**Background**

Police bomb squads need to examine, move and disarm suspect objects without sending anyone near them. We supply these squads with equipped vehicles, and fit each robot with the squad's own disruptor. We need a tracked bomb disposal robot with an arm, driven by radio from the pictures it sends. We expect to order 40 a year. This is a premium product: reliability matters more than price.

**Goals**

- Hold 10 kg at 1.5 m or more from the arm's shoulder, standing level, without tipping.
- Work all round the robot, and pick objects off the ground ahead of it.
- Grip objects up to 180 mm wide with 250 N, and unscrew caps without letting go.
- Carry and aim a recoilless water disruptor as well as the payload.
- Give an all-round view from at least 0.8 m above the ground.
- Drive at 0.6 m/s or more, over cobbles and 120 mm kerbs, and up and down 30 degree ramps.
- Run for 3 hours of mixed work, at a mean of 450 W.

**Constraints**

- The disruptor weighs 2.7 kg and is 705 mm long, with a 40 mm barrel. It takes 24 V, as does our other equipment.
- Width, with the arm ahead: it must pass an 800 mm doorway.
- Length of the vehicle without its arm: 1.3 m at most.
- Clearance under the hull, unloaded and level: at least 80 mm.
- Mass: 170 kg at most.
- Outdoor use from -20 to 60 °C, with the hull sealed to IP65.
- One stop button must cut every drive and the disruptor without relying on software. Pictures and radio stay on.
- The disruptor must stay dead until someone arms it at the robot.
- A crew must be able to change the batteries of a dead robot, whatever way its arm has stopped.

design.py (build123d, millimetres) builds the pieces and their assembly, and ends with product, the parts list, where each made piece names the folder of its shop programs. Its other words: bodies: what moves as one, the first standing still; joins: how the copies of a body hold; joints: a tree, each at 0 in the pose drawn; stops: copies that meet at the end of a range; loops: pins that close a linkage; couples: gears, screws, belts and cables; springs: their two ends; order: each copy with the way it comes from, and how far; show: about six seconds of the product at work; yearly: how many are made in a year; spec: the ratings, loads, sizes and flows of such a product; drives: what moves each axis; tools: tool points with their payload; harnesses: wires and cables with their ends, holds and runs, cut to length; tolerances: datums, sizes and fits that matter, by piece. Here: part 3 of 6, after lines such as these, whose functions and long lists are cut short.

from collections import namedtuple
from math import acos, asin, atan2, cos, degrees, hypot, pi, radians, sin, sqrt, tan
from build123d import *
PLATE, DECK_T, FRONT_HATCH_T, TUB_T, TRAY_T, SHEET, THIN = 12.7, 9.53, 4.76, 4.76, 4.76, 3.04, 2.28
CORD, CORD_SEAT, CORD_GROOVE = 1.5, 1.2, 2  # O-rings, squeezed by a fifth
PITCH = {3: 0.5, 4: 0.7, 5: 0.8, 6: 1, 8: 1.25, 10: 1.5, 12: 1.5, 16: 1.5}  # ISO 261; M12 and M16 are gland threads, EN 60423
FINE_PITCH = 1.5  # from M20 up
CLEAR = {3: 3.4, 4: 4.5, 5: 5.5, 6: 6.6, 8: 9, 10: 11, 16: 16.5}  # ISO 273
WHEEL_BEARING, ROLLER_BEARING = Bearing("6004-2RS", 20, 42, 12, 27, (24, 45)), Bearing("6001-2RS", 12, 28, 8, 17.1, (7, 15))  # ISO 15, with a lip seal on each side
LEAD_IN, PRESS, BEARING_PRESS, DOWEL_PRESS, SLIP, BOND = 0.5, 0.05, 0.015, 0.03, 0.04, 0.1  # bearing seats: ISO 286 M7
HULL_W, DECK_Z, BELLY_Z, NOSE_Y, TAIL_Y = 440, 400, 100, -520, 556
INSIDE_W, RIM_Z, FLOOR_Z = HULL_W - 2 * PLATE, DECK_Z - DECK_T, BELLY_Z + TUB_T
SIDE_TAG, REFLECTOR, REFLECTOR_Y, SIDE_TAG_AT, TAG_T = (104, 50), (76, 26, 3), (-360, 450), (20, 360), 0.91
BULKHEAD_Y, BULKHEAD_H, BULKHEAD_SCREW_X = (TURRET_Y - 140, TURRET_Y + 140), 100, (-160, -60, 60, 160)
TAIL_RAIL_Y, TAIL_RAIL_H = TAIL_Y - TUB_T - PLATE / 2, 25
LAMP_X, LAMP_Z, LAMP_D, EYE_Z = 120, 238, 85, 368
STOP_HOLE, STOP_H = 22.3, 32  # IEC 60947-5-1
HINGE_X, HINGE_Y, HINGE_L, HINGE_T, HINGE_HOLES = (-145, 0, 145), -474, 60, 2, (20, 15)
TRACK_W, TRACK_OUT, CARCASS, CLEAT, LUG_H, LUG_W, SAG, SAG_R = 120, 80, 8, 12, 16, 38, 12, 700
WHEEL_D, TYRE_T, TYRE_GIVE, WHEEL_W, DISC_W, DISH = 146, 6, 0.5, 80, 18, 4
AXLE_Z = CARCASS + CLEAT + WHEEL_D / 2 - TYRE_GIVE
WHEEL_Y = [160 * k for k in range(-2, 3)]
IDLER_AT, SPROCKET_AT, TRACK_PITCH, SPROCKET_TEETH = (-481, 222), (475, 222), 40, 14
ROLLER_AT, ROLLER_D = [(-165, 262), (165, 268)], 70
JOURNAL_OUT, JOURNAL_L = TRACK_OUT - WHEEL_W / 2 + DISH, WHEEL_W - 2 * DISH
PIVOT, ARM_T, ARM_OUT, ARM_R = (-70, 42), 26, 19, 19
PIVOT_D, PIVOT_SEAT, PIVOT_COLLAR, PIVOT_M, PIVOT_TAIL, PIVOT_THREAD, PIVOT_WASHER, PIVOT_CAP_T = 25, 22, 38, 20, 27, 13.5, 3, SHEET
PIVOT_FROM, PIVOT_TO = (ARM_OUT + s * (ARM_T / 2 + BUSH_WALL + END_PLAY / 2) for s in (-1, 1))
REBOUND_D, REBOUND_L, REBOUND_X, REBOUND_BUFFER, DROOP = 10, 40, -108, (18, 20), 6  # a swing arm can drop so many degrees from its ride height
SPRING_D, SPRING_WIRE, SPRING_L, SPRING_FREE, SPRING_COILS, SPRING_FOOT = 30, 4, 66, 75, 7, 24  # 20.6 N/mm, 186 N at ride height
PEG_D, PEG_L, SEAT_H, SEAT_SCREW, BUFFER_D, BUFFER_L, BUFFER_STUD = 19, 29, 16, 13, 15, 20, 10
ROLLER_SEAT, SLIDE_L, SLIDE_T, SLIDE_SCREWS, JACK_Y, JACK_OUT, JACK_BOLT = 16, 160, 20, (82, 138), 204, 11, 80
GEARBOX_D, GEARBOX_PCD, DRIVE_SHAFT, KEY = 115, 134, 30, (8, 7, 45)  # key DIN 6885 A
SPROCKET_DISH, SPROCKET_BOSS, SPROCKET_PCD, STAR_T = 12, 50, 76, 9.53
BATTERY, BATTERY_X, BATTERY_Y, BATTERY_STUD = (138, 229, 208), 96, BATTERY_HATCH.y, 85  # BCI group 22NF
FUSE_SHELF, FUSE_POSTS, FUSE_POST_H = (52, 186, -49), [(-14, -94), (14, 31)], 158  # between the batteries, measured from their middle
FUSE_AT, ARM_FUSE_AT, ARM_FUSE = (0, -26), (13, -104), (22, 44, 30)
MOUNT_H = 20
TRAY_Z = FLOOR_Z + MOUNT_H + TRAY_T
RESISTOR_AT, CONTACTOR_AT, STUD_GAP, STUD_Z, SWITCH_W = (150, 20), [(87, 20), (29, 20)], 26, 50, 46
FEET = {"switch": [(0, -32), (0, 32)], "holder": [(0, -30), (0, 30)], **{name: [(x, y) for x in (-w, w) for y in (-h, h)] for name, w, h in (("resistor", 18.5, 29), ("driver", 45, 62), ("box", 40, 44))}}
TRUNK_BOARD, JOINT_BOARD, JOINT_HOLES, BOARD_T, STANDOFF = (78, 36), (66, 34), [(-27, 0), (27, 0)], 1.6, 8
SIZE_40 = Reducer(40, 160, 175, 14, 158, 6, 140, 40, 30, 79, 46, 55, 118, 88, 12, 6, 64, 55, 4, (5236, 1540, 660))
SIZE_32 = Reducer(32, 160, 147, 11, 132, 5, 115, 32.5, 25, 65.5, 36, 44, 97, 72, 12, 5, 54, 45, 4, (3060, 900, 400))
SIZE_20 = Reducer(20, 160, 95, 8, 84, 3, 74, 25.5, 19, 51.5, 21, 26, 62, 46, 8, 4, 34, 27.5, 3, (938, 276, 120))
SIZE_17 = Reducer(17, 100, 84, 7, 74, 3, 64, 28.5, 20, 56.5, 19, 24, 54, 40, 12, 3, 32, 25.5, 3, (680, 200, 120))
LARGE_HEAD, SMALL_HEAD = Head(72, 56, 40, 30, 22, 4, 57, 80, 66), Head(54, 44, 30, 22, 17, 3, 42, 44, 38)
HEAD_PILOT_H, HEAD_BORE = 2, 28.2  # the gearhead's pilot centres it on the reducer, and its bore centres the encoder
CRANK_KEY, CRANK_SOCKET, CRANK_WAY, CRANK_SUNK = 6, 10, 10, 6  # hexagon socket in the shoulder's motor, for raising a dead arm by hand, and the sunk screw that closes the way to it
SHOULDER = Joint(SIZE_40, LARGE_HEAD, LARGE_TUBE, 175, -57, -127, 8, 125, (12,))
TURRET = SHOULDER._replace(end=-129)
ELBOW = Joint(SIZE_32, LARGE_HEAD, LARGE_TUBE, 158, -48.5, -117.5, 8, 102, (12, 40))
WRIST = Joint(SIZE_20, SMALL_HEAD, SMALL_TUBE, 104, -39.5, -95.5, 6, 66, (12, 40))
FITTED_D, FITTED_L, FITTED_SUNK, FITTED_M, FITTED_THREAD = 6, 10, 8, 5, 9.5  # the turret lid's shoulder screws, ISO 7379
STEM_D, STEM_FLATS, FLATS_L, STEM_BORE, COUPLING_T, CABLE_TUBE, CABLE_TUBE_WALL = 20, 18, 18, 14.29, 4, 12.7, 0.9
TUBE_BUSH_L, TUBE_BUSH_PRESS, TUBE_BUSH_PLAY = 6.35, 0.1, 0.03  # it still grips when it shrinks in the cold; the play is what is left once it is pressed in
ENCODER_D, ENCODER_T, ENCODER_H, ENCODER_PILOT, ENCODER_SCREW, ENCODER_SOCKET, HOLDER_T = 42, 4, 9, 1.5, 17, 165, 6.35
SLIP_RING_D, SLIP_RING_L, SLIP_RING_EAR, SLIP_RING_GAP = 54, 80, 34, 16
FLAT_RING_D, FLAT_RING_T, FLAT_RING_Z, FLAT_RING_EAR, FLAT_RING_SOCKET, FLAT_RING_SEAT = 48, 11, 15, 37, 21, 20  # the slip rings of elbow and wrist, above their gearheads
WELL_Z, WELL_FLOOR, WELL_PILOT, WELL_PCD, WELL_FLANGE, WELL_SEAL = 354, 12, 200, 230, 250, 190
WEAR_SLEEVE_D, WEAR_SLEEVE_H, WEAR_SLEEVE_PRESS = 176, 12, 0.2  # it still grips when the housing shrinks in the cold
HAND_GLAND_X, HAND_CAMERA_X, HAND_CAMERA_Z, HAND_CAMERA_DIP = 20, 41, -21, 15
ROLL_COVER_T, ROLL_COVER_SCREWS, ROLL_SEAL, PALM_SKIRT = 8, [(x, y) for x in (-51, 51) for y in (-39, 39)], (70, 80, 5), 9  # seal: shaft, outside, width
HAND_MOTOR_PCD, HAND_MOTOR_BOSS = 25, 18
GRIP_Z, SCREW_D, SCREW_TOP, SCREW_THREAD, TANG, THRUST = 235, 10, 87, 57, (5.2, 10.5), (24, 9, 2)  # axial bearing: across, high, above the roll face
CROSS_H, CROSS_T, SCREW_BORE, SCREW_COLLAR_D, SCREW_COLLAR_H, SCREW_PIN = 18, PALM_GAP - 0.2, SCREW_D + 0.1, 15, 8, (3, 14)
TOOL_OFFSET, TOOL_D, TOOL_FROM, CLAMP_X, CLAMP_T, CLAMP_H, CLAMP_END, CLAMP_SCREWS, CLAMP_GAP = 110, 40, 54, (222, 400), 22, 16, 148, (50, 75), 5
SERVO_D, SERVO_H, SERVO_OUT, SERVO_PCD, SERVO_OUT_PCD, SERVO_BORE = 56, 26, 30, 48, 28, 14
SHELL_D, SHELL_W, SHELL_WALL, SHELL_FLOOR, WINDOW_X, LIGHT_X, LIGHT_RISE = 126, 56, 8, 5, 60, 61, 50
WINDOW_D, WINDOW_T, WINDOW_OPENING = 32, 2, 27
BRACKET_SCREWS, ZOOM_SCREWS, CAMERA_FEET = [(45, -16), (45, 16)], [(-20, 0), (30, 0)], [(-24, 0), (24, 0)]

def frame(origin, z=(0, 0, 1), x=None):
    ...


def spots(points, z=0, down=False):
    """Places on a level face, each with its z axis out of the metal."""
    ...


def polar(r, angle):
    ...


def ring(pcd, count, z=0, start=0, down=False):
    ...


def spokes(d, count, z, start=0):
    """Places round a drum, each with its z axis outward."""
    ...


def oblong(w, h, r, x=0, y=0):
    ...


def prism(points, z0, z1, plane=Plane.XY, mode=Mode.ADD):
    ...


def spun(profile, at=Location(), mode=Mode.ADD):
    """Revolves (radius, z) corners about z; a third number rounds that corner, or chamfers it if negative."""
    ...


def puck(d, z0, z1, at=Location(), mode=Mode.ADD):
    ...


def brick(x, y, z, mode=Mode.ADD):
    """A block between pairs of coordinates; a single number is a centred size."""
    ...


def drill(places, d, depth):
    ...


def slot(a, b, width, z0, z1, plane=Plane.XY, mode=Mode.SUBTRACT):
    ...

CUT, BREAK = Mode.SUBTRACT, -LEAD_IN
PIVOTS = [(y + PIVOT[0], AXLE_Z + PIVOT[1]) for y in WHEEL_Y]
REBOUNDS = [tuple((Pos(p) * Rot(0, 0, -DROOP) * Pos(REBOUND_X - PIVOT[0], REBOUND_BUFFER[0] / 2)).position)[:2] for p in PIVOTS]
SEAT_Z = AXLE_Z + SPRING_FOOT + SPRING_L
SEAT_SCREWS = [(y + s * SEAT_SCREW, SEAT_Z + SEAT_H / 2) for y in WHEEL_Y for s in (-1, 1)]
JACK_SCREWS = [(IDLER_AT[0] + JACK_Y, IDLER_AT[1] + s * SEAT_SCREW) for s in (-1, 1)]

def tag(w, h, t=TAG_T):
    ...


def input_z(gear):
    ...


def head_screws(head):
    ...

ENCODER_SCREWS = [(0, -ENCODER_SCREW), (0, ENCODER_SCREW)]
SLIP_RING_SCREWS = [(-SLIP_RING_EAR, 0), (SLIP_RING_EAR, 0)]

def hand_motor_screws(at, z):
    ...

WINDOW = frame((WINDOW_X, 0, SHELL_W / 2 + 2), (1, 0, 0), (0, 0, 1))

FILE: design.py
def make_rubber_mount():
    with BuildPart() as mount:
        puck(20, 0, MOUNT_H)
        drill(spots([(0, 0)], MOUNT_H) + spots([(0, 0)], 0, True), 6, 6)
    return mount.part


# ================================================================ bought units
def reducer_housing(gear):
    with BuildPart() as case:
        spun([(gear.shaft / 2 + 0.45, -gear.depth), (gear.body / 2, -gear.depth, -0.8), (gear.body / 2, 0), (gear.od / 2, 0), (gear.od / 2, gear.flange), (gear.body / 2, gear.flange),
              (gear.body / 2, gear.out - 1, -0.8), (gear.out_d / 2 + 0.45, gear.out - 1), (gear.out_d / 2 + 0.45, 2), (gear.shaft / 2 + 0.45, 2)])
        drill(ring(gear.pcd, 12, gear.flange, 15), CLEAR[gear.m], gear.flange)
    return case.part


def reducer_output(gear):
    with BuildPart() as disc:
        spun([(gear.shaft / 2 + 0.45, 2.3), (gear.out_d / 2, 2.3), (gear.out_d / 2, gear.out, -0.2), (gear.shaft / 2 + 2.5, gear.out), (gear.shaft / 2 + 2.5, gear.out - 1), (gear.shaft / 2 + 0.45, gear.out - 1)])
        drill(ring(gear.out_pcd, gear.out_n, gear.out), gear.out_m, 1.5 * gear.out_m)
    return disc.part


def reducer_input(gear):
    with BuildPart() as shaft:
        spun([(gear.bore / 2, input_z(gear)), (gear.in_d / 2, input_z(gear)), (gear.in_d / 2, -gear.depth - 0.4), (gear.shaft / 2, -gear.depth - 0.4), (gear.shaft / 2, gear.out + 1, BREAK), (gear.bore / 2, gear.out + 1)])
        drill(ring(gear.in_pcd, 6, input_z(gear), 15, True), gear.in_m, 4.5)
    return shaft.part


def angle_gearmotor(head, length, crank=False):
    """On its mounting face, about the hollow shaft. Along +x: planetary stage, motor, brake, then encoder and driver."""
    r, x = head.motor_d / 2, head.motor_x
    with BuildPart() as case:
        spun([(head.pilot / 2 - 1.5, 0), ((head.pilot - SLIP) / 2, 0), ((head.pilot - SLIP) / 2, HEAD_PILOT_H, BREAK), (head.pilot / 2 - 1.5, HEAD_PILOT_H)])
        for s in (-1, 1):
            brick(head.length, (s * (head.width / 2 - 3), s * head.width), (0, HEAD_PILOT_H), CUT)
        prism(oblong(head.width, head.height, 3, 0, -head.height / 2), -head.length / 2, head.length / 2, Plane.YZ)
        spun([(0, head.length / 2), (head.height / 2 - 1, head.length / 2), (head.height / 2 - 1, x), (r, x, -2), (r, x + 0.55 * length), (r - 2, x + 0.55 * length), (r - 2, x + 0.75 * length),
              (r, x + 0.75 * length), (r, x + length, -3), (0, x + length)], frame((0, 0, -head.height / 2), (1, 0, 0)))
        if crank:
            prism([polar(CRANK_KEY / sqrt(3), 60 * k) for k in range(6)], x + length - CRANK_SOCKET, x + length, Plane(frame((0, 0, -head.height / 2), (1, 0, 0))), CUT)
        puck(HEAD_BORE, -head.height, 0, mode=CUT)
        drill(spots(head_screws(head)), CLEAR[head.m], head.height)
        drill(spots(ENCODER_SCREWS, -head.height, True), 3, 7)
    return case.part


def gearmotor_sleeve(head):
    with BuildPart() as sleeve:
        puck(HEAD_BORE - 0.2, 2 - head.height, -0.5)
        puck(STEM_D, -head.height, 0, mode=CUT)
        for s in (-1, 1):
            brick(10, (s * STEM_FLATS / 2, s * (STEM_D / 2 + 1)), (2 - head.height, 19 - head.height))
    return sleeve.part


def make_encoder_stator():
    with BuildPart() as stator:
        spun([(11.5, -ENCODER_PILOT), ((HEAD_BORE - SLIP) / 2, -ENCODER_PILOT, -0.3), ((HEAD_BORE - SLIP) / 2, 0), (ENCODER_D / 2, 0), (ENCODER_D / 2, ENCODER_T, BREAK), (11.5, ENCODER_T)])
        drill(spots(ENCODER_SCREWS, ENCODER_T), CLEAR[3], ENCODER_T)
    return stator.part


def rotor_screw(top):
    return spokes(CABLE_TUBE + 10, 1, top - 2.5, 180)[0]


def tube_rotor(d, z0, z1):
    """A set screw near its end holds it on the cable tube."""
    with BuildPart() as rotor:
        puck(d, z0, z1)
        puck(CABLE_TUBE + SLIP, z0, z1, mode=CUT)
        drill([rotor_screw(z1) * Pos(0, 0, 5)], 3, 11)
    return rotor.part


def make_encoder_rotor():
    return tube_rotor(22, 0, ENCODER_H)


def make_slip_ring_stator():
    with BuildPart() as stator:
        puck(SLIP_RING_D, 0, SLIP_RING_L)
        slot(*SLIP_RING_SCREWS, 12, 0, 2, mode=Mode.ADD)
        puck(30.2, 0, SLIP_RING_L, mode=CUT)
        drill(spots(SLIP_RING_SCREWS, 2), CLEAR[3], 2)
    return stator.part


def make_slip_ring_rotor():
    return tube_rotor(30, 0, SLIP_RING_L + 6)


def make_flat_slip_ring_stator():
    """Above a gearhead's top at z = 0. Its rotor carries it, its ear only stops it turning; the socket lies opposite."""
    with BuildPart() as stator:
        puck(FLAT_RING_D, FLAT_RING_Z, FLAT_RING_Z + FLAT_RING_T)
        slot((FLAT_RING_D / 2, 0), (FLAT_RING_EAR, 0), 7, FLAT_RING_Z, FLAT_RING_Z + 2, mode=Mode.ADD)
        brick((-FLAT_RING_D, -FLAT_RING_SOCKET), FLAT_RING_D, (0, FLAT_RING_D), CUT)
        puck(22.2, 0, FLAT_RING_SEAT + 4.2, mode=CUT)
        drill(spots([(FLAT_RING_EAR, 0)], FLAT_RING_Z + 2), CLEAR[3], 2)
    return stator.part


def make_flat_slip_ring_rotor():
    """It caps the cable tube, and its leads go down the tube."""
    with BuildPart() as rotor:
        add(tube_rotor(22, ENCODER_H + 0.5, FLAT_RING_Z))
        puck(22, FLAT_RING_Z, FLAT_RING_SEAT + 4)
        puck(CABLE_TUBE + SLIP, 0, FLAT_RING_SEAT, mode=CUT)
    return rotor.part


KEY_OUT = TRACK_OUT - KEY[2] / 2
MOTOR_PAD, MOTOR_SOCKETS = 55, {"phases": -88, "sensors": -110}  # the pad stays within the gearbox's diameter


def make_track_gearmotor():
    """Seated on the hull's side at z = 0. Inside: gearbox, motor, brake and encoder; outside: the nose with two taper roller bearings."""
    with BuildPart() as case:
        spun([(0, -195), (45, -195, -3), (45, -155), (52, -155, -2), (52, -70), (GEARBOX_D / 2, -70, -2), (GEARBOX_D / 2, 0), (40, 0), (40, 48, -2), (19.1, 48), (19.1, -10), (0, -10)])
        brick(26, (45, MOTOR_PAD), (-120, -78))
        prism(oblong(118, 118, 12), 0, 10)
        puck(38.2, 0, 10, mode=CUT)
        drill(ring(GEARBOX_PCD, 4, 10, 45), CLEAR[8], 10)
    return case.part


HUB_OUT, SHAFT_END = TRACK_OUT - WHEEL_W / 2 + SPROCKET_DISH, TRACK_OUT + WHEEL_W / 2 - SPROCKET_DISH - 1


def make_track_gearmotor_shaft():
    with BuildPart() as shaft:
        spun([(0, -9.8), (19, -9.8), (19, HUB_OUT), ((DRIVE_SHAFT - 0.02) / 2, HUB_OUT), ((DRIVE_SHAFT - 0.02) / 2, SHAFT_END, -1), (0, SHAFT_END)])
        slot((0, KEY_OUT + KEY[0] / 2), (0, KEY_OUT + KEY[2] - KEY[0] / 2), KEY[0], DRIVE_SHAFT / 2 - 4, DRIVE_SHAFT, Plane.YZ)
        drill(spots([(0, 0)], SHAFT_END), 10, 22)
    return shaft.part


def hand_motor(d, length):
    with BuildPart() as case:
        spun([(0, -length), (d / 2, -length, -1), (d / 2, -38), (d / 2 - 1, -37), (d / 2, -36), (d / 2, 0), ((HAND_MOTOR_BOSS - SLIP) / 2, 0), ((HAND_MOTOR_BOSS - SLIP) / 2, 3, BREAK), (4.05, 3), (4.05, -12), (0, -12)])
        drill(hand_motor_screws((0, 0), 0), 3, 6)
    return case.part


def make_roll_motor():
    return hand_motor(32, 100)


def make_roll_motor_shaft():
    with BuildPart() as shaft:
        spun([(0, -11.9), (4, -11.9), (4, 12.5), (2.99, 12.5), (2.99, 28, BREAK), (0, 28)])
        brick((2.5, 4), 8, (13, 28), CUT)
    return shaft.part


def make_gripper_motor():
    return hand_motor(36, 88)


def make_gripper_motor_shaft():
    with BuildPart() as shaft:
        puck(8, -11.9, 30)
        for s in (-1, 1):
            brick(10, (s * (TANG[0] - 0.35) / 2, s * 5), (20, 30), CUT)
    return shaft.part


def make_head_servo():
    with BuildPart() as case:
        spun([(SERVO_BORE / 2, 0), (SERVO_D / 2, 0), (SERVO_D / 2, SERVO_H, BREAK), (19.1, SERVO_H), (19.1, 16), (SERVO_BORE / 2, 16)])
        drill(ring(SERVO_PCD, 4, SERVO_H, 45), CLEAR[3], SERVO_H)
    return case.part


def make_head_servo_output():
    with BuildPart() as disc:
        spun([(SERVO_BORE / 2, 16.1), (19, 16.1), (19, SERVO_OUT, BREAK), (SERVO_BORE / 2, SERVO_OUT)])
        drill(ring(SERVO_OUT_PCD, 4, SERVO_OUT, 45), 3, 8)
    return disc.part


def make_zoom_camera():
    with BuildPart() as block:
        brick((-28, 40), 38, (-38, 0))
        puck(25, 40, 52, frame((0, 0, WINDOW.position.Z - SHELL_W + SHEET), (1, 0, 0)))
        drill(spots(ZOOM_SCREWS), 3, 6)
    return block.part


def make_camera_window():
    with BuildPart() as pane:
        puck(WINDOW_D - 0.2, -WINDOW_T, 0)
    return pane.part


def make_head_light():
    with BuildPart() as lamp:
        prism(oblong(48, 26, 4), 0, 2.5)
    return lamp.part


def make_headlamp():
    with BuildPart() as lamp:
        spun([(0, -16), (8, -16), (8, 0), (LAMP_D / 2 + 3, 0), (LAMP_D / 2 + 3, 20, -1), (LAMP_D / 2, 20), (LAMP_D / 2, 16), (19, 16), (19, 22, -1), (12, 22), (10, 19), (0, 19)])
    return lamp.part


def make_headlamp_led_ring():
    with BuildPart() as lens:
        spun([(19, 16), (LAMP_D / 2, 16), (LAMP_D / 2, 23, 2.5), (19, 23, 2.5)])
    return lens.part


def make_front_camera():
    with BuildPart() as camera:
        prism(oblong(64, 24, 4), 0, 12)
        puck(16, -16, 0)
        prism(oblong(40, 16, 3), 10.5, 12, mode=CUT)
        puck(11, 9, 12, mode=CUT)
    return camera.part


def make_hand_camera():
    """A wedge, whose lens looks down toward the fingers."""
    lens = Pos(12, 0, 3) * Rot(0, HAND_CAMERA_DIP, 0) * frame((0, 0, 14), (1, 0, 0), (0, 0, 1))
    brow = (lens * Pos(13, 0)).position
    with BuildPart() as camera:
        slot(*CAMERA_FEET, 12, 0, 3, mode=Mode.ADD)
        prism([(-19, 0), (12, 0), (12, 3), (brow.X, brow.Z, 2), (-19, 14, 2)], -15, 15, Plane.XZ)
        puck(20, 0, 1.5, lens)
        puck(13, 0.5, 1.5, lens, CUT)
        drill(spots(CAMERA_FEET, 3), CLEAR[4], 3)
    return camera.part


def make_rear_camera():
    with BuildPart() as camera:
        slot(*CAMERA_FEET, 12, 0, 3, mode=Mode.ADD)
        prism(oblong(36, 30, 4), 0, 28)
        puck(20, 28, 29.5)
        puck(13, 28.5, 29.5, mode=CUT)
        drill(spots(CAMERA_FEET, 3), CLEAR[4], 3)
    return camera.part


ARM_LAMP = frame((96, 0, 36), (1, 0, 0))


def make_arm_camera():
    with BuildPart() as camera:
        prism(oblong(44, 36, 4, 8), 0, 4)
        prism(oblong(72, 68, 12, 0, 36), 24, 104, Plane.YZ)
        spun([(0, 8), (LAMP_D / 2, 8, -3), (LAMP_D / 2, 16), (19, 16), (19, 22, -1), (12, 22), (10, 19), (0, 19)], ARM_LAMP)
        drill(spots([(0, -CLAMP_H / 2), (0, CLAMP_H / 2)], 4), CLEAR[4], 4)
    return camera.part


FIRING_SOCKET = spokes(66, 1, 16, 135)[0]


def make_disruptor():
    """Its counter-charge leaves by the nozzle at the rear, so its socket is on the side."""
    with BuildPart() as tool:
        spun([(0, -6), (7, -6), (7, -18), (10, -18, -1), (10, 0), (30, 0, 5), (30, 122, 5), (24, 122), (24, 150, -2), (TOOL_D / 2, 150), (TOOL_D / 2, 380), (17, 384), (17, 480),
              (19.8, 480, -2), (19.8, 520, -2), (16, 520), (16, 687, -1), (12, 687), (12, 677), (0, 677)])
        puck(14, -6, 0, FIRING_SOCKET)
    return tool.part


ANTENNA_SPRING = (28, 88)


def make_antenna_base():
    with BuildPart() as base:
        spun([(0, -12), (8, -12), (8, 0), (24, 0), (24, 8, 4), (10, 12), (10, ANTENNA_SPRING[0], -2), (0, ANTENNA_SPRING[0])])
    return base.part


def make_antenna_spring():
    low, high = ANTENNA_SPRING
    with BuildPart() as spring:
        spun([(0, low), *((5.5 if k % 2 else 4.5, z) for k, z in enumerate(range(low, high + 1, 2))), (0, high)])
    return spring.part


def make_antenna():
    with BuildPart() as whip:
        spun([(0, ANTENNA_SPRING[1]), (5, ANTENNA_SPRING[1]), (8, 90), (7, 500), (9, 501), (9, 510, 3), (0, 510)])
    return whip.part


def make_deck_socket():
    with BuildPart() as socket:
        spun([(0, -14), (8, -14), (8, 0), (15, 0), (15, 5, -1), (6, 5), (6, 16), (0, 16)])
    return socket.part


def make_deck_plug():
    with BuildPart() as plug:
        spun([(6, 5), (12, 5, -1), (12, 22, -1), (10, 22), (10, 56), (4.5, 90), (0, 90), (0, 16), (6, 16)])
    return plug.part


def hinge_leaf(side, z):
    """The pin lies along x, 4.5 above the deck; the hatch's leaf carries the middle knuckle."""
    pin = frame((0, 0, 4.5), (1, 0, 0))
    with BuildPart() as leaf:
        prism(oblong(HINGE_L, 16, 2, 0, side * 13), z, z + HINGE_T)
        for x0, x1 in [(-14.8, 14.8)] if side > 0 else [(-HINGE_L / 2, -15), (15, HINGE_L / 2)]:
            puck(8.6, x0, x1, pin)
            brick((x0, x1), (0, side * 8), (z + 0.4, z + HINGE_T))
        puck(4 + 0.1 * (side > 0), -15, 15, pin, CUT if side > 0 else Mode.ADD)
        drill(spots([(s * HINGE_HOLES[0], side * HINGE_HOLES[1]) for s in (-1, 1)], z + HINGE_T), CLEAR[4], HINGE_T)
    return leaf.part


def make_hinge_deck_leaf():
    return hinge_leaf(-1, 0)


def make_hinge_hatch_leaf():
    return hinge_leaf(1, FRONT_HATCH_T)


def make_stop_button():
    with BuildPart() as button:
        spun([(0, -18), (11, -18), (11, 0), (14.75, 0), (14.75, 10), (9, 10), (9, 16), (20, 16), (20, STOP_H, 9), (0, STOP_H)])
    return button.part


def switch_block(w, h, deep):
    """Screws onto its button or knob from behind the tail wall."""
    with BuildPart() as block:
        puck(29, -18, -TUB_T)
        brick(w, h, (-deep, -18))
        puck(22, -18.6, 0, mode=CUT)
    return block.part


def make_stop_contact_block():
    return switch_block(30, 40, 47)


def make_key_switch():
    with BuildPart() as head:
        spun([(0, -18), (11, -18), (11, 0), (15, 0), (15, 9, -1.5), (9.5, 9), (9.5, 10.5, BREAK), (0, 10.5)])
        brick(2, 8, (4, 11), CUT)
    return head.part


def make_key_contact_block():
    return switch_block(30, 40, 45)

def make_isolator_knob():
    with BuildPart() as knob:
        spun([(0, -18), (11, -18), (11, 0), (24, 0), (24, 12, 3), (0, 12)])
        slot((0, -22), (0, 22), 12, 12, 30, mode=Mode.ADD)
    return knob.part


def make_isolator_block():
    return switch_block(52, 52, 56)


def make_reflector():
    return tag(*REFLECTOR)


def make_vent():
    with BuildPart() as vent:
        spun([(0, -16), (8, -16), (8, 0), (11, 0), (11, 9, 3), (0, 9)])
    return vent.part


def make_charging_socket():
    with BuildPart() as socket:
        spun([(0, -16), (8, -16), (8, 0), (14, 0), (14, 4), (12, 4), (12, 20, -1.5), (0, 20)])
    return socket.part


def make_battery():
    with BuildPart() as battery:
        prism(oblong(*BATTERY[:2], 6), 0, BATTERY[2])
        chamfer(battery.edges().group_by(Axis.Z)[0], 4)
        for at in spots([(0, -BATTERY_STUD), (0, BATTERY_STUD)], BATTERY[2]):
            puck(22, 0, 5, at)
            puck(8, 5, 17, at)
    return battery.part


FUSE_STUDS, POLE_STUDS = [(-STUD_GAP / 2, 0), (STUD_GAP / 2, 0)], oblong(STUD_GAP, STUD_GAP, 0)  # a contactor's rear pole is the tracks', its front pole the arm's


def power_switch(studs):
    with BuildPart() as part:
        slot(*FEET["switch"], 14, 0, 4, mode=Mode.ADD)
        prism(oblong(SWITCH_W, SWITCH_W, 3), 0, STUD_Z - 4)
        for at in spots(studs, STUD_Z):
            puck(14, -4, 0, at)
            puck(6, 0, 10, at)
        drill(spots(FEET["switch"], 4), CLEAR[4], 4)
    return part.part


def make_contactor():
    return power_switch(POLE_STUDS)


def make_fuse_box():
    return power_switch(FUSE_STUDS)


RESISTOR = (47.5, 98, 26)


def make_brake_resistor():
    with BuildPart() as resistor:
        brick(*RESISTOR[:2], (0, 4))
        prism(oblong(27, RESISTOR[2], 4, 0, RESISTOR[2] / 2), -RESISTOR[1] / 2, RESISTOR[1] / 2, Plane.XZ)
        drill(spots(FEET["resistor"], 4), CLEAR[4], 4)
    return resistor.part


def make_arm_fuse():
    with BuildPart() as holder:
        slot(*FEET["holder"], 14, 0, 4, mode=Mode.ADD)
        prism(oblong(*ARM_FUSE[:2], 3), 0, ARM_FUSE[2])
        drill(spots(FEET["holder"], 4), CLEAR[4], 4)
    return holder.part


def cased_unit(size, feet, sockets, studs=()):
    """A finned case on a base plate, with its sockets on top."""
    with BuildPart() as case:
        prism(oblong(size[0], 2 * feet[-1][1] + 14, 4), 0, 4)
        prism(oblong(*size[:2], 4), 4, size[2])
        for x in (-12, -4, 4, 12):
            brick((x - 2, x + 2), size[1] - 16, (size[2] - 4, size[2]), CUT)
        for x, y, w, h in sockets:
            brick((x - w / 2, x + w / 2), (y - h / 2, y + h / 2), (size[2], size[2] + 4))
        for at in spots(studs, size[2] + 4):
            puck(14, -4, 0, at)
            puck(6, 0, 10, at)
        drill(spots(feet, 4), CLEAR[4], 4)
    return case.part


DRIVER, BOX = (110, 108, 34), (100, 74, 36)
DRIVER_SOCKETS = {"right phases": (-36, 42, 22, 11), "left phases": (-36, 14, 22, 11), "right sensors": (-36, -14, 22, 8), "left sensors": (-36, -40, 22, 8), "control": (36, -42, 15, 8)}
DRIVER_STUDS = {"plus": (38, 8), "minus": (38, 40)}
COMPUTER_SOCKETS = {"board": (-34, 0, 23, 8), "net": (34, -10, 16, 16)}
RADIO_SOCKETS = {"antenna": (34, 20, 10, 10), "net": (-34, 10, 16, 16), "supply": (-34, -20, 10, 8)}


def make_track_driver():
    return cased_unit(DRIVER, FEET["driver"], DRIVER_SOCKETS.values(), DRIVER_STUDS.values())


def make_computer():
    return cased_unit(BOX, FEET["box"], COMPUTER_SOCKETS.values())


def make_radio():
    return cased_unit(BOX, FEET["box"], RADIO_SOCKETS.values())


# ================================================================ parts list
SOFT_AL, AL, HARD_AL, STAINLESS, EPDM = "aluminium 5052-H32", "aluminium 6061-T6", "aluminium 7075-T6", "stainless steel 303", "rubber EPDM"
BLUE, BLACK, GREY, RUBBER = "#164a96 paint", "#1e2024 paint", "#33353a paint", "#262627 rubber"
MADE = [
    (SOFT_AL, BLUE, "Right side plate, Left side plate, Tub, Bulkhead, Battery hatch, Front hatch"),
    (AL, BLUE, "Deck, Spring seat"),
    (SOFT_AL, BLACK, "Nose guard, Stop guard, Turret cover, Turret front, Turret data plate, Hand cover, Camera lid"),
    (SOFT_AL, "aluminium", "Power tray, Control tray, Battery tray, Battery bar, Tube holder, Hull data plate, Turret notice plate"),
    (AL, "aluminium", "Battery post, Pan plate, Tilt bracket"),
    (EPDM, RUBBER, "Tyre, Finger pad, Upper arm cable guide, Forearm cable guide, Mast cable guide, Pan cable guide, Tilt cable guide"),
    ("foam", RUBBER, "Deck gasket, Battery hatch gasket, Front hatch gasket, Mast gasket, Hand gasket, Battery pad"),  # closed-cell EPDM with an adhesive back
    ("alloy steel 42CrMo4", "nickel", "Fork roller, Screw collar"),
    ("copper", "copper", "Bus link"),
    (AL, GREY, "Road wheel, Return roller, Sprocket hub, Sprocket disc"),
    (AL, BLACK, "Swing arm, Idler slide, Jack lug, Axle cap, Roller cap, Sprocket cap, Turret well, Shoulder cap, Elbow cap, Wrist cap, Shoulder hub cap, Elbow hub cap, Shoulder collar, "
                "Elbow collar, Wrist collar, Upper arm, Forearm, Motor can, Can plug, Hand body, Roll housing, Roll cover, Tool clamp, Mast foot, Mast tube, Mast collar, Head base, Camera shell"),
    (HARD_AL, "black anodised aluminium", "Sprocket star"),
    (HARD_AL, BLACK, "Turret housing, Turret lid, Shoulder housing, Elbow housing, Wrist housing, Shoulder hub, Elbow hub, Palm, Palm plate, Tapped palm plate, Outer link, Crank link, Finger"),
    (STAINLESS, "stainless steel", "Pivot pin, Wheel axle, Roller axle, Wheel spacer, Roller spacer, Shoulder coupling, Elbow coupling, Wrist coupling, Lead screw"),
    ("stainless steel 304", "stainless steel", "Pivot cap, Turret cable tube, Shoulder cable tube, Elbow cable tube, Wrist cable tube"),
    ("alloy steel 42CrMo4", "blackened steel", "Roll gear, Roll pinion"),
    ("phosphor bronze", "bronze", "Crosshead"),
    ("spring steel", BLACK, "Suspension spring"),
    ("ASA", "#1e2024 plastic", "Head hood"),
    ("FR4", "green", "Control board, Trunk board, Joint board"),
    (SOFT_AL, BLUE, "Tail rail, Service hatch"),
    ("foam", RUBBER, "Service hatch gasket"),
    (SOFT_AL, "aluminium", "Fuse shelf"),
    (AL, "aluminium", "Fuse post"),
]
PIECES = {name: {"folder": name.lower().replace(" ", "_"), "material": material, "finish": finish} for material, finish, names in MADE for name in names.split(", ")}


def point(at, x=0, y=0, z=0):
    return [round(v, 3) for v in (at * Pos(x, y, z)).position]


def way(at, x=0, y=0, z=1):
    return [round(v, 6) for v in (at * Pos(x, y, z)).position - at.position]


def threads(places, m, depth, male=False):
    return [{"male": male, "d": m, "pitch": PITCH.get(m, FINE_PITCH), "from": point(at), "to": point(at, z=-depth)} for at in places]


def buy(sold_as, *parts):
    """Each part: name, material, finish, grams, and its threads if it has any."""
    for name, material, finish, grams, *tapped in parts:
        PIECES[name] = {"bought": sold_as, "material": material, "finish": finish, "grams": grams, **({"threads": tapped[0]} if tapped else {})}


PIECES["Lead screw"]["threads"] = threads([Pos(0, 0, SCREW_TOP)], SCREW_D, SCREW_THREAD, True)
PIECES["Pivot pin"]["threads"] = threads(spots([(0, 0)], -PIVOT_TAIL, True), PIVOT_M, PIVOT_THREAD, True)
PIECES["Crosshead"]["threads"] = threads([Pos(0, 0, CROSS_H / 2)], SCREW_D, CROSS_H)
STEM = threads([Location()], 16, 16, True)
# A reducer's "mean" is the limit of its average load, which lies above its nominal torque at 2000 rpm: these inputs turn at 470 rpm at most.
for gear, rating in ((SIZE_40, "high-torque hollow unit 40, 160 to 1, 586 N m mean"), (SIZE_32, "hollow unit 32, 160 to 1, 216 N m mean"), (SIZE_20, "high-torque hollow unit 20, 160 to 1, 64 N m mean"), (SIZE_17, "hollow unit 17, 100 to 1, 39 N m mean")):
    buy(f"strain wave reducer with crossed roller bearing, {rating}, bore {gear.bore}",
        (f"Reducer {gear.size} housing", "alloy steel", BLACK, gear.grams[0]),
        (f"Reducer {gear.size} output", "bearing steel", "bright steel", gear.grams[1], threads(ring(gear.out_pcd, gear.out_n, gear.out), gear.out_m, 1.5 * gear.out_m)),
        (f"Reducer {gear.size} input", "alloy steel", "bright steel", gear.grams[2], threads(ring(gear.in_pcd, 6, input_z(gear), 15, True), gear.in_m, 4.5)))
for name, head, rating, grams in (("Turret", LARGE_HEAD, "100 W, 12 to 1 gearbox, 3.2 N m, slip clutch, brake 4 N m", 1400), ("Shoulder", LARGE_HEAD, "200 W, 12 to 1 gearbox, 6.5 N m, slip clutch, brake 10 N m, 6 mm hexagon socket in the rear shaft end", 1900),
                                  ("Elbow", LARGE_HEAD, "100 W, 12 to 1 gearbox, 3.2 N m, slip clutch, brake 4 N m", 1400), ("Wrist", SMALL_HEAD, "40 W, 16 to 1 gearbox, 1.6 N m, slip clutch set to 0.9 N m, brake 2 N m", 680)):
    buy(f"brushless angle servo gearmotor with hollow shaft, encoder and CAN driver, 24 V {rating}",
        (f"{name} gearmotor", "aluminium and steel", "dark grey paint", grams, threads(spots(ENCODER_SCREWS, -head.height, True), 3, 7)), (f"{name} gearmotor sleeve", "steel", "steel", 90))
buy("hollow-shaft absolute magnetic encoder, 18 bit, CAN, 12 V, bore 12.7", ("Encoder stator", "aluminium", "black plastic", 14),
    ("Encoder rotor", "stainless steel", "steel", 17, threads([rotor_screw(ENCODER_H)], 3, 5)))
buy("through-bore slip ring 12.7 x 54, 2 x 30 A on six leads each, 4 x 2 A and 2 video channels of 75 ohm", ("Slip ring stator", "aluminium", "aluminium", 260),
    ("Slip ring rotor", "aluminium", "black plastic", 115, threads([rotor_screw(SLIP_RING_L + 6) * Pos(0, 0, 3.6)], 3, 8.6)))
buy(f"flat shaft-end slip ring {FLAT_RING_D} x {FLAT_RING_T} for a 12.7 tube, 2 x 15 A on three leads each, 4 x 2 A and 2 video channels of 75 ohm, socket on the stator",
    ("Flat slip ring stator", "aluminium", "aluminium", 42), ("Flat slip ring rotor", "aluminium", "black plastic", 14, threads([rotor_screw(FLAT_RING_Z)], 3, 5)))
buy("brushless motor 24 V 500 W with planetary gearbox, 40 to 1, 58 N m, brake 4 N m and encoder, flush sockets, taper roller output bearings, double-lip seal",
    ("Track gearmotor", "aluminium and steel", BLACK, 6300), ("Track gearmotor shaft", "alloy steel", "steel", 800, threads([Pos(0, 0, SHAFT_END)], 10, 22)))
buy("brushless planetary servo gearmotor 32 mm, 24 V 40 W, 4 to 1, 0.3 N m, with brake 0.4 N m, multi-turn absolute encoder and CAN driver",
    ("Roll motor", "steel", "dark grey paint", 330, threads(hand_motor_screws((0, 0), 0), 3, 6)), ("Roll motor shaft", "steel", "steel", 13))
buy("brushless planetary servo gearmotor 36 mm, 24 V 40 W, 36 to 1, 3 N m, with brake 4 N m, multi-turn absolute encoder and CAN driver",
    ("Gripper motor", "steel", "dark grey paint", 390, threads(hand_motor_screws((0, 0), 0), 3, 6)), ("Gripper motor shaft", "steel", "steel", 15))
buy("hollow-shaft worm servo actuator 24 V 5 W, 2 N m, self-locking, IP67, with M5 socket, magnetic encoder, CAN driver and terminator",
    ("Head servo", "aluminium", "dark grey paint", 150), ("Head servo output", "aluminium", "aluminium", 35, threads(ring(SERVO_OUT_PCD, 4, SERVO_OUT, 45), 3, 8)))
buy(f"rubber track belt {TRACK_W} wide, {TRACK_PITCH} pitch, aramid cords", ("Track", "rubber", "#38383a rubber", 6000))
buy("zoom camera block 18x, 12 V 3 W, RS-485 control", ("Zoom camera", "aluminium", "black plastic", 170, threads(spots(ZOOM_SCREWS), 3, 6)))
buy("glass disc 31.8 x 2", ("Camera window", "glass", "clear", 4))
buy("LED light panel 12 V 2 W", ("Head light", "PC", "white plastic", 6))
buy("LED ring lamp 12 V 6 W, IP67, M16 stem", ("Headlamp", "aluminium", BLACK, 210, STEM), ("Headlamp LED ring", "PC", "#f4f4ff plastic", 35))
buy("wide-angle camera 12 V 1 W, IP67, M16 stem", ("Front camera", "aluminium", BLACK, 50, STEM))
buy("side-view camera 12 V 1 W, IP67", ("Hand camera", "aluminium", BLACK, 60))
buy("rear-view camera 12 V 1 W, IP67", ("Rear camera", "aluminium", BLACK, 60))
buy("aiming camera with LED ring lamp 12 V 5 W, IP67", ("Arm camera", "aluminium", BLACK, 420), ("Arm camera LED ring", "PC", "#f4f4ff plastic", 35))
buy("recoilless water disruptor with its own 24 V CAN firing and safety unit, socket on the side", ("Disruptor", "stainless steel", "blackened steel", 2700))
buy("whip antenna 2.3 GHz with spring base, M16 stem", ("Antenna base", "brass", BLACK, 70, threads([Location()], 16, 12, True)),
    ("Antenna spring", "stainless steel", "stainless steel", 25), ("Antenna", "glass fibre", "black plastic", 65))
buy("circular connector 4 pole, IP67, M16 panel socket with its cable plug", ("Deck socket", "stainless steel", BLACK, 35, threads([Location()], 16, 14, True) + threads([Pos(0, 0, 16)], 12, 11, True)),
    ("Deck plug", "PA6", "black plastic", 30, threads([Pos(0, 0, 16)], 12, 11)))
buy("offset butt hinge 60 x 42", ("Hinge deck leaf", "stainless steel", BLACK, 36), ("Hinge hatch leaf", "stainless steel", BLACK, 30))
buy("sealed emergency stop switch IP67, mushroom head, M22 stem, 2 NC, 3 A DC-13", ("Stop button", "PA6", "red plastic", 35, threads([Location()], 22, 18, True)), ("Stop contact block", "PA6", "black plastic", 30, threads([Pos(0, 0, -TUB_T)], 22, 13.8)))
buy("panel key switch 22 mm, 2 positions, maintained, 1 NO, IP65, key free when off", ("Key switch", "zinc alloy", "chrome", 36, threads([Location()], 22, 18, True)),
    ("Key contact block", "PA6", "grey plastic", 23, threads([Pos(0, 0, -TUB_T)], 22, 13.8)))
buy("battery isolator switch 100 A, 22 mm panel hole", ("Isolator knob", "PA6", "black plastic", 40, threads([Location()], 22, 18, True)), ("Isolator block", "PA6", "grey plastic", 140, threads([Pos(0, 0, -TUB_T)], 22, 13.8)))
buy("charging socket 2 pole 25 A with screw cap, IP67, M16 stem", ("Charging socket", "PA6", "black plastic", 25, STEM))
buy("self-adhesive reflector 76 x 26, white", ("Reflector", "PMMA", "#d8dce0 plastic", 7))
buy("membrane pressure vent M16", ("Vent", "PA6", "black plastic", 7, STEM))
buy("LiFePO4 battery 12.8 V 100 Ah, 1280 Wh, group 22NF case, with protection board and thermistor", ("Battery", "ABS", "dark grey plastic", 9500, threads(spots([(0, -BATTERY_STUD), (0, BATTERY_STUD)], BATTERY[2] + 17), 8, 12, True)))
buy("sealed two-pole DC contactor 2 x 80 A, coil 24 V 6 W", ("Contactor", "PBT", "black plastic", 340, threads(spots(POLE_STUDS, STUD_Z + 10), 6, 10, True)))
buy("fuse box with 80 A main fuse, 25 A charging fuse and 7.5 A branch fuse, 58 V", ("Fuse box", "PBT", "red plastic", 90, threads(spots(FUSE_STUDS, STUD_Z + 10), 6, 10, True)))
buy("aluminium-housed brake resistor 1.5 ohm 150 W, with leads", ("Brake resistor", "aluminium", "aluminium", 175))
buy("fuse holder with screw terminals and 30 A blade fuse, 58 V", ("Arm fuse", "PBT", "red plastic", 35))
buy("dual brushless motor driver 24 V 2 x 30 A, 60 A peak, CAN, two isolated safe-torque-off inputs, brake chopper, brake outputs with a supply input of their own",
    ("Track driver", "aluminium", "aluminium", 620, threads(spots(DRIVER_STUDS.values(), DRIVER[2] + 14), 6, 10, True)))
buy("embedded computer 24 V 10 W with video encoder for differential inputs, two CAN ports, RS-485 port, tilt sensor and network switch", ("Computer", "aluminium", "dark grey paint", 380))
buy("data and video radio 2.3 GHz 6 W, supply socket 9 to 36 V, Ethernet, SMA port for an outside antenna", ("Radio", "aluminium", "grey paint", 360))
buy("rubber buffer mount 20 x 20 M6, two tapped holes", ("Rubber mount", "rubber NR and steel", RUBBER, 16, threads([Pos(0, 0, MOUNT_H), Rot(180, 0, 0)], 6, 6)))
buy("cable gland M12 x 1.5 for 4 to 6.5 mm cable", ("Cable gland", "PA6", "black plastic", 4, threads([Location()], 12, 8, True)))
buy("adhesive cable tie mount 12 x 12", ("Tie mount", "PA6", "black plastic", 0.5))
buy("push-in rubber grommet for an 11 mm hole, bore 8", ("Tube grommet", "rubber EPDM", RUBBER, 0.4))
buy("flanged composite bush 25 x 28 x 11.5, flange 35", ("Pivot bush", "mild steel strip with sintered bronze and PTFE lining", "tin-plated steel", 14.67))
buy("polyurethane bump stop 15 x 20, 90 Shore A, stud M6 x 10", ("Bump stop", "rubber PU", RUBBER, 8, threads([Location()], 6, BUFFER_STUD, True)))
buy("wrapped composite bush 8 x 10 x 12", ("Link bush", "mild steel strip with sintered bronze and PTFE lining", "tin-plated steel", 2.5))
buy("wrapped composite bush 10 x 12 x 10", ("Screw bush", "mild steel strip with sintered bronze and PTFE lining", "tin-plated steel", 2.5))
buy("oiled sintered bronze bush 15 x 19 x 10, ISO 2795", ("Tail bush", "sintered bronze", "bronze", 7))
buy("polyurethane bush 10 x 18 x 20, 90 Shore A", ("Rebound buffer", "rubber PU", RUBBER, 4))
buy(f"plastic plain bush 12.7 x 14.29 x 6.35, {TUBE_BUSH_PRESS} oversize", ("Tube bush", "POM", "dark grey plastic", 0.3))
buy("thrust washer 10 x 15 x 1, bronze with PTFE lining", ("Thrust washer", "bronze", "bronze", 0.8))
buy("hardened dowel pin 3 m6 x 14, steel, ISO 8734", ("Dowel 3x14", "hardened steel, 60 HRC", "ground steel", 0.78))
buy("shoulder screw 6 x 10, M5, ISO 7379, 12.9, zinc flake coated to ISO 10683", ("Shoulder screw", "alloy steel 12.9", "black zinc flake steel", 5.9, threads([Pos(0, 0, -2.4)], FITTED_M, FITTED_THREAD - 2.4, True)))
buy(f"shaft wear sleeve {TURRET.drum} x {WEAR_SLEEVE_D} x {WEAR_SLEEVE_H}, free bore {TURRET.drum - WEAR_SLEEVE_PRESS}, hard-drawn and ground stainless steel", ("Wear sleeve", "stainless steel", "stainless steel", 27))
buy("large or penny washer ISO7093 M8, 24 x 2, zinc steel", ("Large washer", "mild steel", "zinc steel", 6.2))
buy("parallel key DIN 6885 A 8 x 7 x 45", ("Shaft key", "steel C45", "steel", 19))
buy("banded axial ball bearing, bore 10, 24 across, 9 high", ("Thrust bearing shaft ring", "bearing steel", "steel", 12), ("Thrust bearing housing ring", "bearing steel", "steel", 8))
for name, length in (("Board standoff", STANDOFF), ("Slip ring standoff", SLIP_RING_GAP), ("Elbow standoff", ELBOW.head.height + FLAT_RING_Z), ("Wrist standoff", WRIST.head.height + FLAT_RING_Z)):
    buy(f"hexagon standoff M3 x {length}, male and female", (name, "stainless steel", "steel", 0.2 * length, threads([Location()], 3, 5, True) + threads([Pos(0, 0, length)], 3, 6)))
for name, shaft, od, width in [("Turret", WEAR_SLEEVE_D, WELL_SEAL, 8), ("Roll", *ROLL_SEAL)] + [(name, j.land_d, j.gear.body, j.land - 2) for name, j in (("Shoulder", SHOULDER), ("Elbow", ELBOW), ("Wrist", WRIST))]:
    buy(f"radial shaft seal {shaft} x {od} x {width}, cut to size by the seal maker", (f"{name} seal", "rubber FKM", RUBBER, round(shaft * width / 30)))
for name, bearing in (("Wheel", WHEEL_BEARING), ("Roller", ROLLER_BEARING)):
    buy(f"sealed deep groove ball bearing {bearing.name}, {bearing.bore} x {bearing.od} x {bearing.width}, greased for life",
        *((f"{name} bearing {part}", "bearing steel", "steel", grams) for part, grams in zip(("inner", "outer"), bearing.grams)))
PIECES.update({"Nut M6": {"bought": "ISO4032 M6"}, "Nut M8": {"bought": "ISO4032 M8"}, "Nut M16": {"bought": "ISO4035 M16x1.5"}, "Nut M20": {"bought": "ISO4035 M20x1.5"}, "Washer M20": {"bought": "ISO7089 M20"},
               "Set screw": {"bought": "ISO4026 M3x5"}, "Set screw M4x12": {"bought": "ISO4026 M4x12", "finish": "black zinc steel"},
               "Dowel 6x16": {"bought": "ISO2338 6x16"}, "Dowel 6x14": {"bought": "ISO2338 6x14"}, "Dowel 8x28": {"bought": "ISO2338 8x28", "finish": "stainless steel"},
               "Dowel 10x40": {"bought": "ISO2338 10x40", "finish": "stainless steel"}})

# ================================================================ places, joints and order of assembly
# Deck, hatches, mast foot, pan servo, turret lid, caps, plugs and hand cover have gaskets or O-rings, and panel units bring their own seals. All other outside joints (spring seats, jack lugs, gearbox flanges,
# turret well, shoulder foot, seal collars, tube sockets, roll housing and cover, palm, pan plate, camera lid) are bedded on flange sealant, which is neither drawn nor listed as a join
PLACES, BODIES, ORDER = {}, {"hull": []}, []
JOINS, JOINTS, STOPS, LOOPS, COUPLES, SPRINGS, DRIVES = [], [], [], [], [], [], []
UP, DOWN, FLIP = [0, 0, 1], [0, 0, -1], Rot(180, 0, 0)


def place(name, at, body):
    PLACES.setdefault(name, []).append(at)
    copy = f"{name}-{len(PLACES[name])}"
    BODIES.setdefault(body, []).append(copy)
    return copy


def fit(steps, name, places, body="hull", come=None, travel=60, join=None):
    """Puts copies in, each from its own +z unless another way is given. join: the copy they are fixed to, and how."""
    single, ways = isinstance(places, Location), {}
    copies = [(place(name, at, body), at) for at in ([places] if single else places)]
    for copy, at in copies:
        ways.setdefault(tuple(come or way(at)), []).append(copy)
        JOINS.extend([[copy, *join]] if join else [])
    steps.extend({"put": names, "from": list(direction), "travel": travel} for direction, names in ways.items())
    return copies[0][0] if single else [copy for copy, _ in copies]


def fit_unit(steps, parts, at, come=None, travel=60):
    """The parts of one bought unit, each with its body."""
    copies = [place(name, at * (own[0] if own else Location()), body) for name, body, *own in parts]
    steps.append({"put": copies, "from": come or way(at), "travel": travel})
    return copies


def fit_group(steps, name, own, come, travel):
    steps += [{"group": name, "steps": own}, {"put": ["@" + name], "from": come, "travel": travel}]


def screw(steps, kind, m, length, at, places, body="hull", sunk=0):
    # Every screw goes in with medium-strength thread lock, which also seals threads that go through a wall; it is not listed as a join
    name = f"{kind} M{m}x{length}"
    standard = {"Cap screw": "ISO4762", "Button screw": "ISO7380", "Sealing screw": "ISO7380", "Hexagon bolt": "ISO4017"}[kind]
    PIECES[name] = {"bought": f"{standard} M{m}x{length}", "finish": "black zinc steel"}
    return fit(steps, name, [at * p for p in places], body, travel=length + sunk + 2)


def fit_o_ring(steps, bore, at, down, body):
    size = f"{int(round(bore - 2 * CORD_SEAT, 1))}x{CORD}"
    PIECES[f"O-ring {size}"] = {"bought": f"ORING {size}"}
    fit(steps, f"O-ring {size}", at * Pos(0, 0, -down), body, way(at, z=-1), 10)


def fit_cap(name, at, bore, down, body):
    own = []
    cap = fit(own, name, at, body)
    fit_o_ring(own, bore, at, down, body)
    fit_group(ORDER, f"{cap.lower()} with its ring", own, way(at), 25)


def fit_grommets(steps, tube, at, ends, body, capped=False):
    fit(steps, "Tube grommet", [at * Pos(0, 0, ends[0]) * FLIP, at * Pos(0, 0, ends[1])][capped:], body, travel=8, join=(tube, "press"))


def hinge(name, on, moves, at, travel=None, **more):
    JOINTS.append({"name": name, "type": "hinge", "on": on, "moves": moves, "at": point(at), "axis": way(at), **({"range": travel} if travel else {}), **more})


def fit_board(steps, name, at, holes, body):
    fit(steps, "Board standoff", [at * p for p in spots(holes)], body, travel=10)
    board = fit(steps, name, at * Pos(0, 0, STANDOFF), body, travel=100)
    screw(steps, "Cap screw", 3, 6, at, spots(holes, STANDOFF + BOARD_T), body)
    return board


def on_side(side, y, z, out=0):
    """On the hull's right (-1) or left (1) side: z points outward, x to the tail."""
    return frame((side * (HULL_W / 2 + out), y, z), (side, 0, 0), (0, 1, 0))


def upright(x, y=0, z=0):
    return frame((x, y, z), (1, 0, 0), (0, 1, 0))


NOSE, TAIL, DECK, TRAY = frame((0, NOSE_Y, 0), (0, -1, 0), (1, 0, 0)), frame((0, TAIL_Y, 0), (0, 1, 0), (-1, 0, 0)), Pos(0, 0, DECK_Z), Pos(0, 0, TRAY_Z)


def weld_hull():
    """TIG fillet welds. The pin seats, and the threads for the deck, are made afterwards, with the deck as the template."""
    tub = fit(ORDER, "Tub", Pos(0, 0, BELLY_Z))
    right = fit(ORDER, "Right side plate", upright(-HULL_W / 2), come=[-1, 0, 0], join=(tub, "weld"))
    beams = fit(ORDER, "Bulkhead", [frame((0, y, RIM_Z), (0, -1, 0), (1, 0, 0)) for y in BULKHEAD_Y], come=[1, 0, 0], join=(right, "weld"))
    beams.append(fit(ORDER, "Tail rail", frame((0, TAIL_RAIL_Y, RIM_Z), (0, -1, 0), (1, 0, 0)), join=(tub, "weld")))
    JOINS.append([beams[-1], right, "weld"])
    left = fit(ORDER, "Left side plate", upright(INSIDE_W / 2), come=[1, 0, 0], join=(tub, "weld"))
    JOINS.extend([beam, left, "weld"] for beam in beams)
    return right, left


def fit_wheel(name, at, carrier, roller=False):
    """A wheel with its two bearings and their spacer, slid onto its axle and capped."""
    kind, bearing, own = ("Roller", ROLLER_BEARING, []) if roller else ("Wheel", WHEEL_BEARING, [])
    wheel = fit(own, "Return roller" if roller else "Road wheel", at * Pos(0, 0, TRACK_OUT), name)
    tyres = [] if roller else [fit(own, "Tyre", at * Pos(0, 0, TRACK_OUT + s * (WHEEL_W - DISC_W) / 2), name, way(at, z=s), 30, (wheel, "glue")) for s in (-1, 1)]
    for s, out in ((-1, JOURNAL_OUT), (1, JOURNAL_OUT + JOURNAL_L - bearing.width)):
        if s > 0:
            fit(own, f"{kind} spacer", at * Pos(0, 0, JOURNAL_OUT + bearing.width), carrier, travel=70)
        _, outer = fit_unit(own, [(f"{kind} bearing inner", carrier), (f"{kind} bearing outer", name)], at * Pos(0, 0, out), way(at, z=s), 25)
        JOINS.append([outer, wheel, "press"])  # a light press with retaining compound, which holds when the wheel is hot; only the press is listed
    fit_group(ORDER, name, own, way(at), 100)
    fit(ORDER, "Roller cap" if roller else "Axle cap", at * Pos(0, 0, JOURNAL_OUT + JOURNAL_L), carrier, travel=20)
    screw(ORDER, "Button screw", *((6, 12) if roller else (8, 16)), at, [Pos(0, 0, JOURNAL_OUT + JOURNAL_L + (3 if roller else 4))], carrier)
    hinge(name, carrier, name, upright(*point(at, z=TRACK_OUT)))
    return tyres[0] if tyres else wheel


def fit_running_gear(side, plate):
    hand, outward = "left" if side > 0 else "right", [side, 0, 0]
    inside = lambda points: [on_side(side, y, z, -PLATE) * FLIP for y, z in points]
    fit(ORDER, "Pivot pin", [on_side(side, *p) for p in PIVOTS], travel=35, join=(plate, "press"))
    for name, z in (("Washer M20", 0), ("Nut M20", PIVOT_WASHER)):
        ORDER.append({"put": [place(name, at * Pos(0, 0, z), "hull") for at in inside(PIVOTS)], "path": [[-25 * side, 0, 0], [0, 60, 0], [0, 0, 300]]})
    pins = fit(ORDER, "Dowel 10x40", [on_side(side, *p, -PLATE) for p in REBOUNDS], travel=20, join=(plate, "press"))
    rebounds = [fit(ORDER, "Rebound buffer", on_side(side, *p, ARM_OUT - ARM_T / 2), travel=30, join=(pin, "glue")) for p, pin in zip(REBOUNDS, pins)]

    drive, track = on_side(side, *SPROCKET_AT), f"{hand} track"
    motor = fit_unit(ORDER, [("Track gearmotor", "hull", Rot(0, 0, 90 - 90 * side)), ("Track gearmotor shaft", track)], drive, travel=210)
    screw(ORDER, "Cap screw", 8, 20, drive, ring(GEARBOX_PCD, 4, 10, 45))
    fit(ORDER, "Shaft key", drive * Pos(DRIVE_SHAFT / 2 - 4, 0, KEY_OUT), track, [0, 1, 0], 15)
    own, middle = [], drive * Pos(0, 0, TRACK_OUT)
    fit(own, "Sprocket hub", middle * FLIP, track)
    stars = [fit(own, "Sprocket star", middle * Pos(0, 0, s * STAR_T / 2), track) for s in (-1, 1)]
    fit(own, "Sprocket disc", middle, track)
    screw(own, "Cap screw", 6, 50, middle, ring(SPROCKET_PCD, 6, WHEEL_W / 2 - SPROCKET_DISH, 30), track)
    fit_group(ORDER, f"{hand} sprocket", own, outward, 80)
    fit(ORDER, "Sprocket cap", drive * Pos(0, 0, SHAFT_END + 1), track, travel=20)
    screw(ORDER, "Button screw", 10, 25, drive, [Pos(0, 0, SHAFT_END + 6)], track)
    hinge(track, "hull", track, upright(*point(middle)))
    DRIVES.append({"joint": track, "by": motor, "rated": 58, "peak": 120, "speed": 450, "brake": True})

    runners = {}
    reach, gap = BUFFER_D / 2 - 1 - PIVOT[0], SPRING_FOOT + SPRING_L - PEG_L - BUFFER_L - PIVOT[1]
    bump = round(degrees(asin((PIVOT[1] - SPRING_FOOT) / hypot(reach, gap)) + atan2(gap, reach)))
    for k, (y, pivot, rebound) in enumerate(zip(WHEEL_Y, PIVOTS, rebounds), 1):
        body, own, x = f"{hand} swing arm {k}", [], side * (HULL_W / 2 + ARM_OUT)
        arm = fit(own, "Swing arm", upright(x, y, AXLE_Z), body)
        fit(own, "Pivot bush", [frame((x + s * ARM_T / 2, *pivot), (s, 0, 0), UP) for s in (-1, 1)], body, travel=20, join=(arm, "press"))
        fit(own, "Wheel axle", on_side(side, y, AXLE_Z), body, join=(arm, "press"))
        fit_group(ORDER, body, own, outward, 60)
        fit(ORDER, "Pivot cap", on_side(side, *pivot, PIVOT_TO), travel=20)
        screw(ORDER, "Button screw", 8, 16, on_side(side, *pivot), [Pos(0, 0, PIVOT_TO + PIVOT_CAP_T)])
        spring, own = fit(ORDER, "Suspension spring", Pos(x, y, SEAT_Z - SPRING_L)), []
        fit(own, "Spring seat", frame((x, y, SEAT_Z), x=outward))
        buffer = fit(own, "Bump stop", Pos(x, y, SEAT_Z - PEG_L) * FLIP, travel=15)
        fit_group(ORDER, f"{hand} spring seat {k}", own, UP, 60)
        hinge(body, "hull", body, upright(x, *pivot), [-DROOP, bump])
        STOPS.extend({"joint": body, "at": angle, "between": [arm, stop]} for angle, stop in ((-DROOP, rebound), (bump, buffer)))
        SPRINGS.append({"copy": spring, "from": [body, [x, y, SEAT_Z - SPRING_L]], "to": ["hull", [x, y, SEAT_Z]]})
    fit(ORDER, "Jack lug", on_side(side, IDLER_AT[0] + JACK_Y, IDLER_AT[1]))
    screw(ORDER, "Cap screw", 6, 25, Location(), inside(SEAT_SCREWS + JACK_SCREWS))
    fit(ORDER, "Roller axle", [on_side(side, *p) for p in ROLLER_AT], travel=20, join=(plate, "press"))
    for k, y in enumerate(WHEEL_Y, 1):
        runners[f"{hand} road wheel {k}"] = fit_wheel(f"{hand} road wheel {k}", on_side(side, y, AXLE_Z), f"{hand} swing arm {k}")

    idler, own = on_side(side, *IDLER_AT), []
    slide = fit(own, "Idler slide", idler)
    fit(own, "Wheel axle", idler, join=(slide, "press"))
    fit_group(ORDER, f"{hand} tensioner", own, outward, 40)
    clamps = spots([(x, 0) for x in SLIDE_SCREWS], SLIDE_T)
    fit(ORDER, "Large washer", [idler * p for p in clamps], travel=20)
    screw(ORDER, "Cap screw", 8, 35, idler * Pos(0, 0, 2), clamps)
    jack = idler * frame((SLIDE_L, 0, JACK_OUT), (1, 0, 0), (0, 1, 0))
    fit(ORDER, "Nut M8", jack * Pos(0, 0, JACK_Y + 9 - SLIDE_L), travel=10)
    screw(ORDER, "Hexagon bolt", 8, JACK_BOLT, jack, [Pos(0, 0, JACK_BOLT)])
    runners[f"{hand} idler"] = fit_wheel(f"{hand} idler", idler, "hull")
    for k, at in enumerate(ROLLER_AT, 1):
        runners[f"{hand} return roller {k}"] = fit_wheel(f"{hand} return roller {k}", on_side(side, *at), "hull", True)
    belt = place("Track", upright(side * (HULL_W / 2 + TRACK_OUT)), "hull")
    ORDER.append({"put": [belt], "in_place": "wound"})
    COUPLES.extend({"follows": name, "drive": track, "between": [copy, stars[k % 2]], "belt": belt} for k, (name, copy) in enumerate(runners.items()))  # both stars drive the belt


TIES = {}


def fit_tie_mount(name, at, onto, body="hull", steps=ORDER):
    """Its x runs along the bundle."""
    TIES[name] = fit(steps, "Tie mount", at, body, travel=20, join=(onto, "glue")), at


BAY = Pos(0, BATTERY_Y, FLOOR_Z + THIN)
SHELF = BAY * Pos(0, 0, FUSE_POST_H + TRAY_T)


def fit_on_tray(steps, units, tray):
    for unit, at, feet in units:
        fit(steps, unit, tray * Pos(at))
        screw(steps, "Cap screw", 4, 8, tray * Pos(at), spots(FEET[feet], 4))
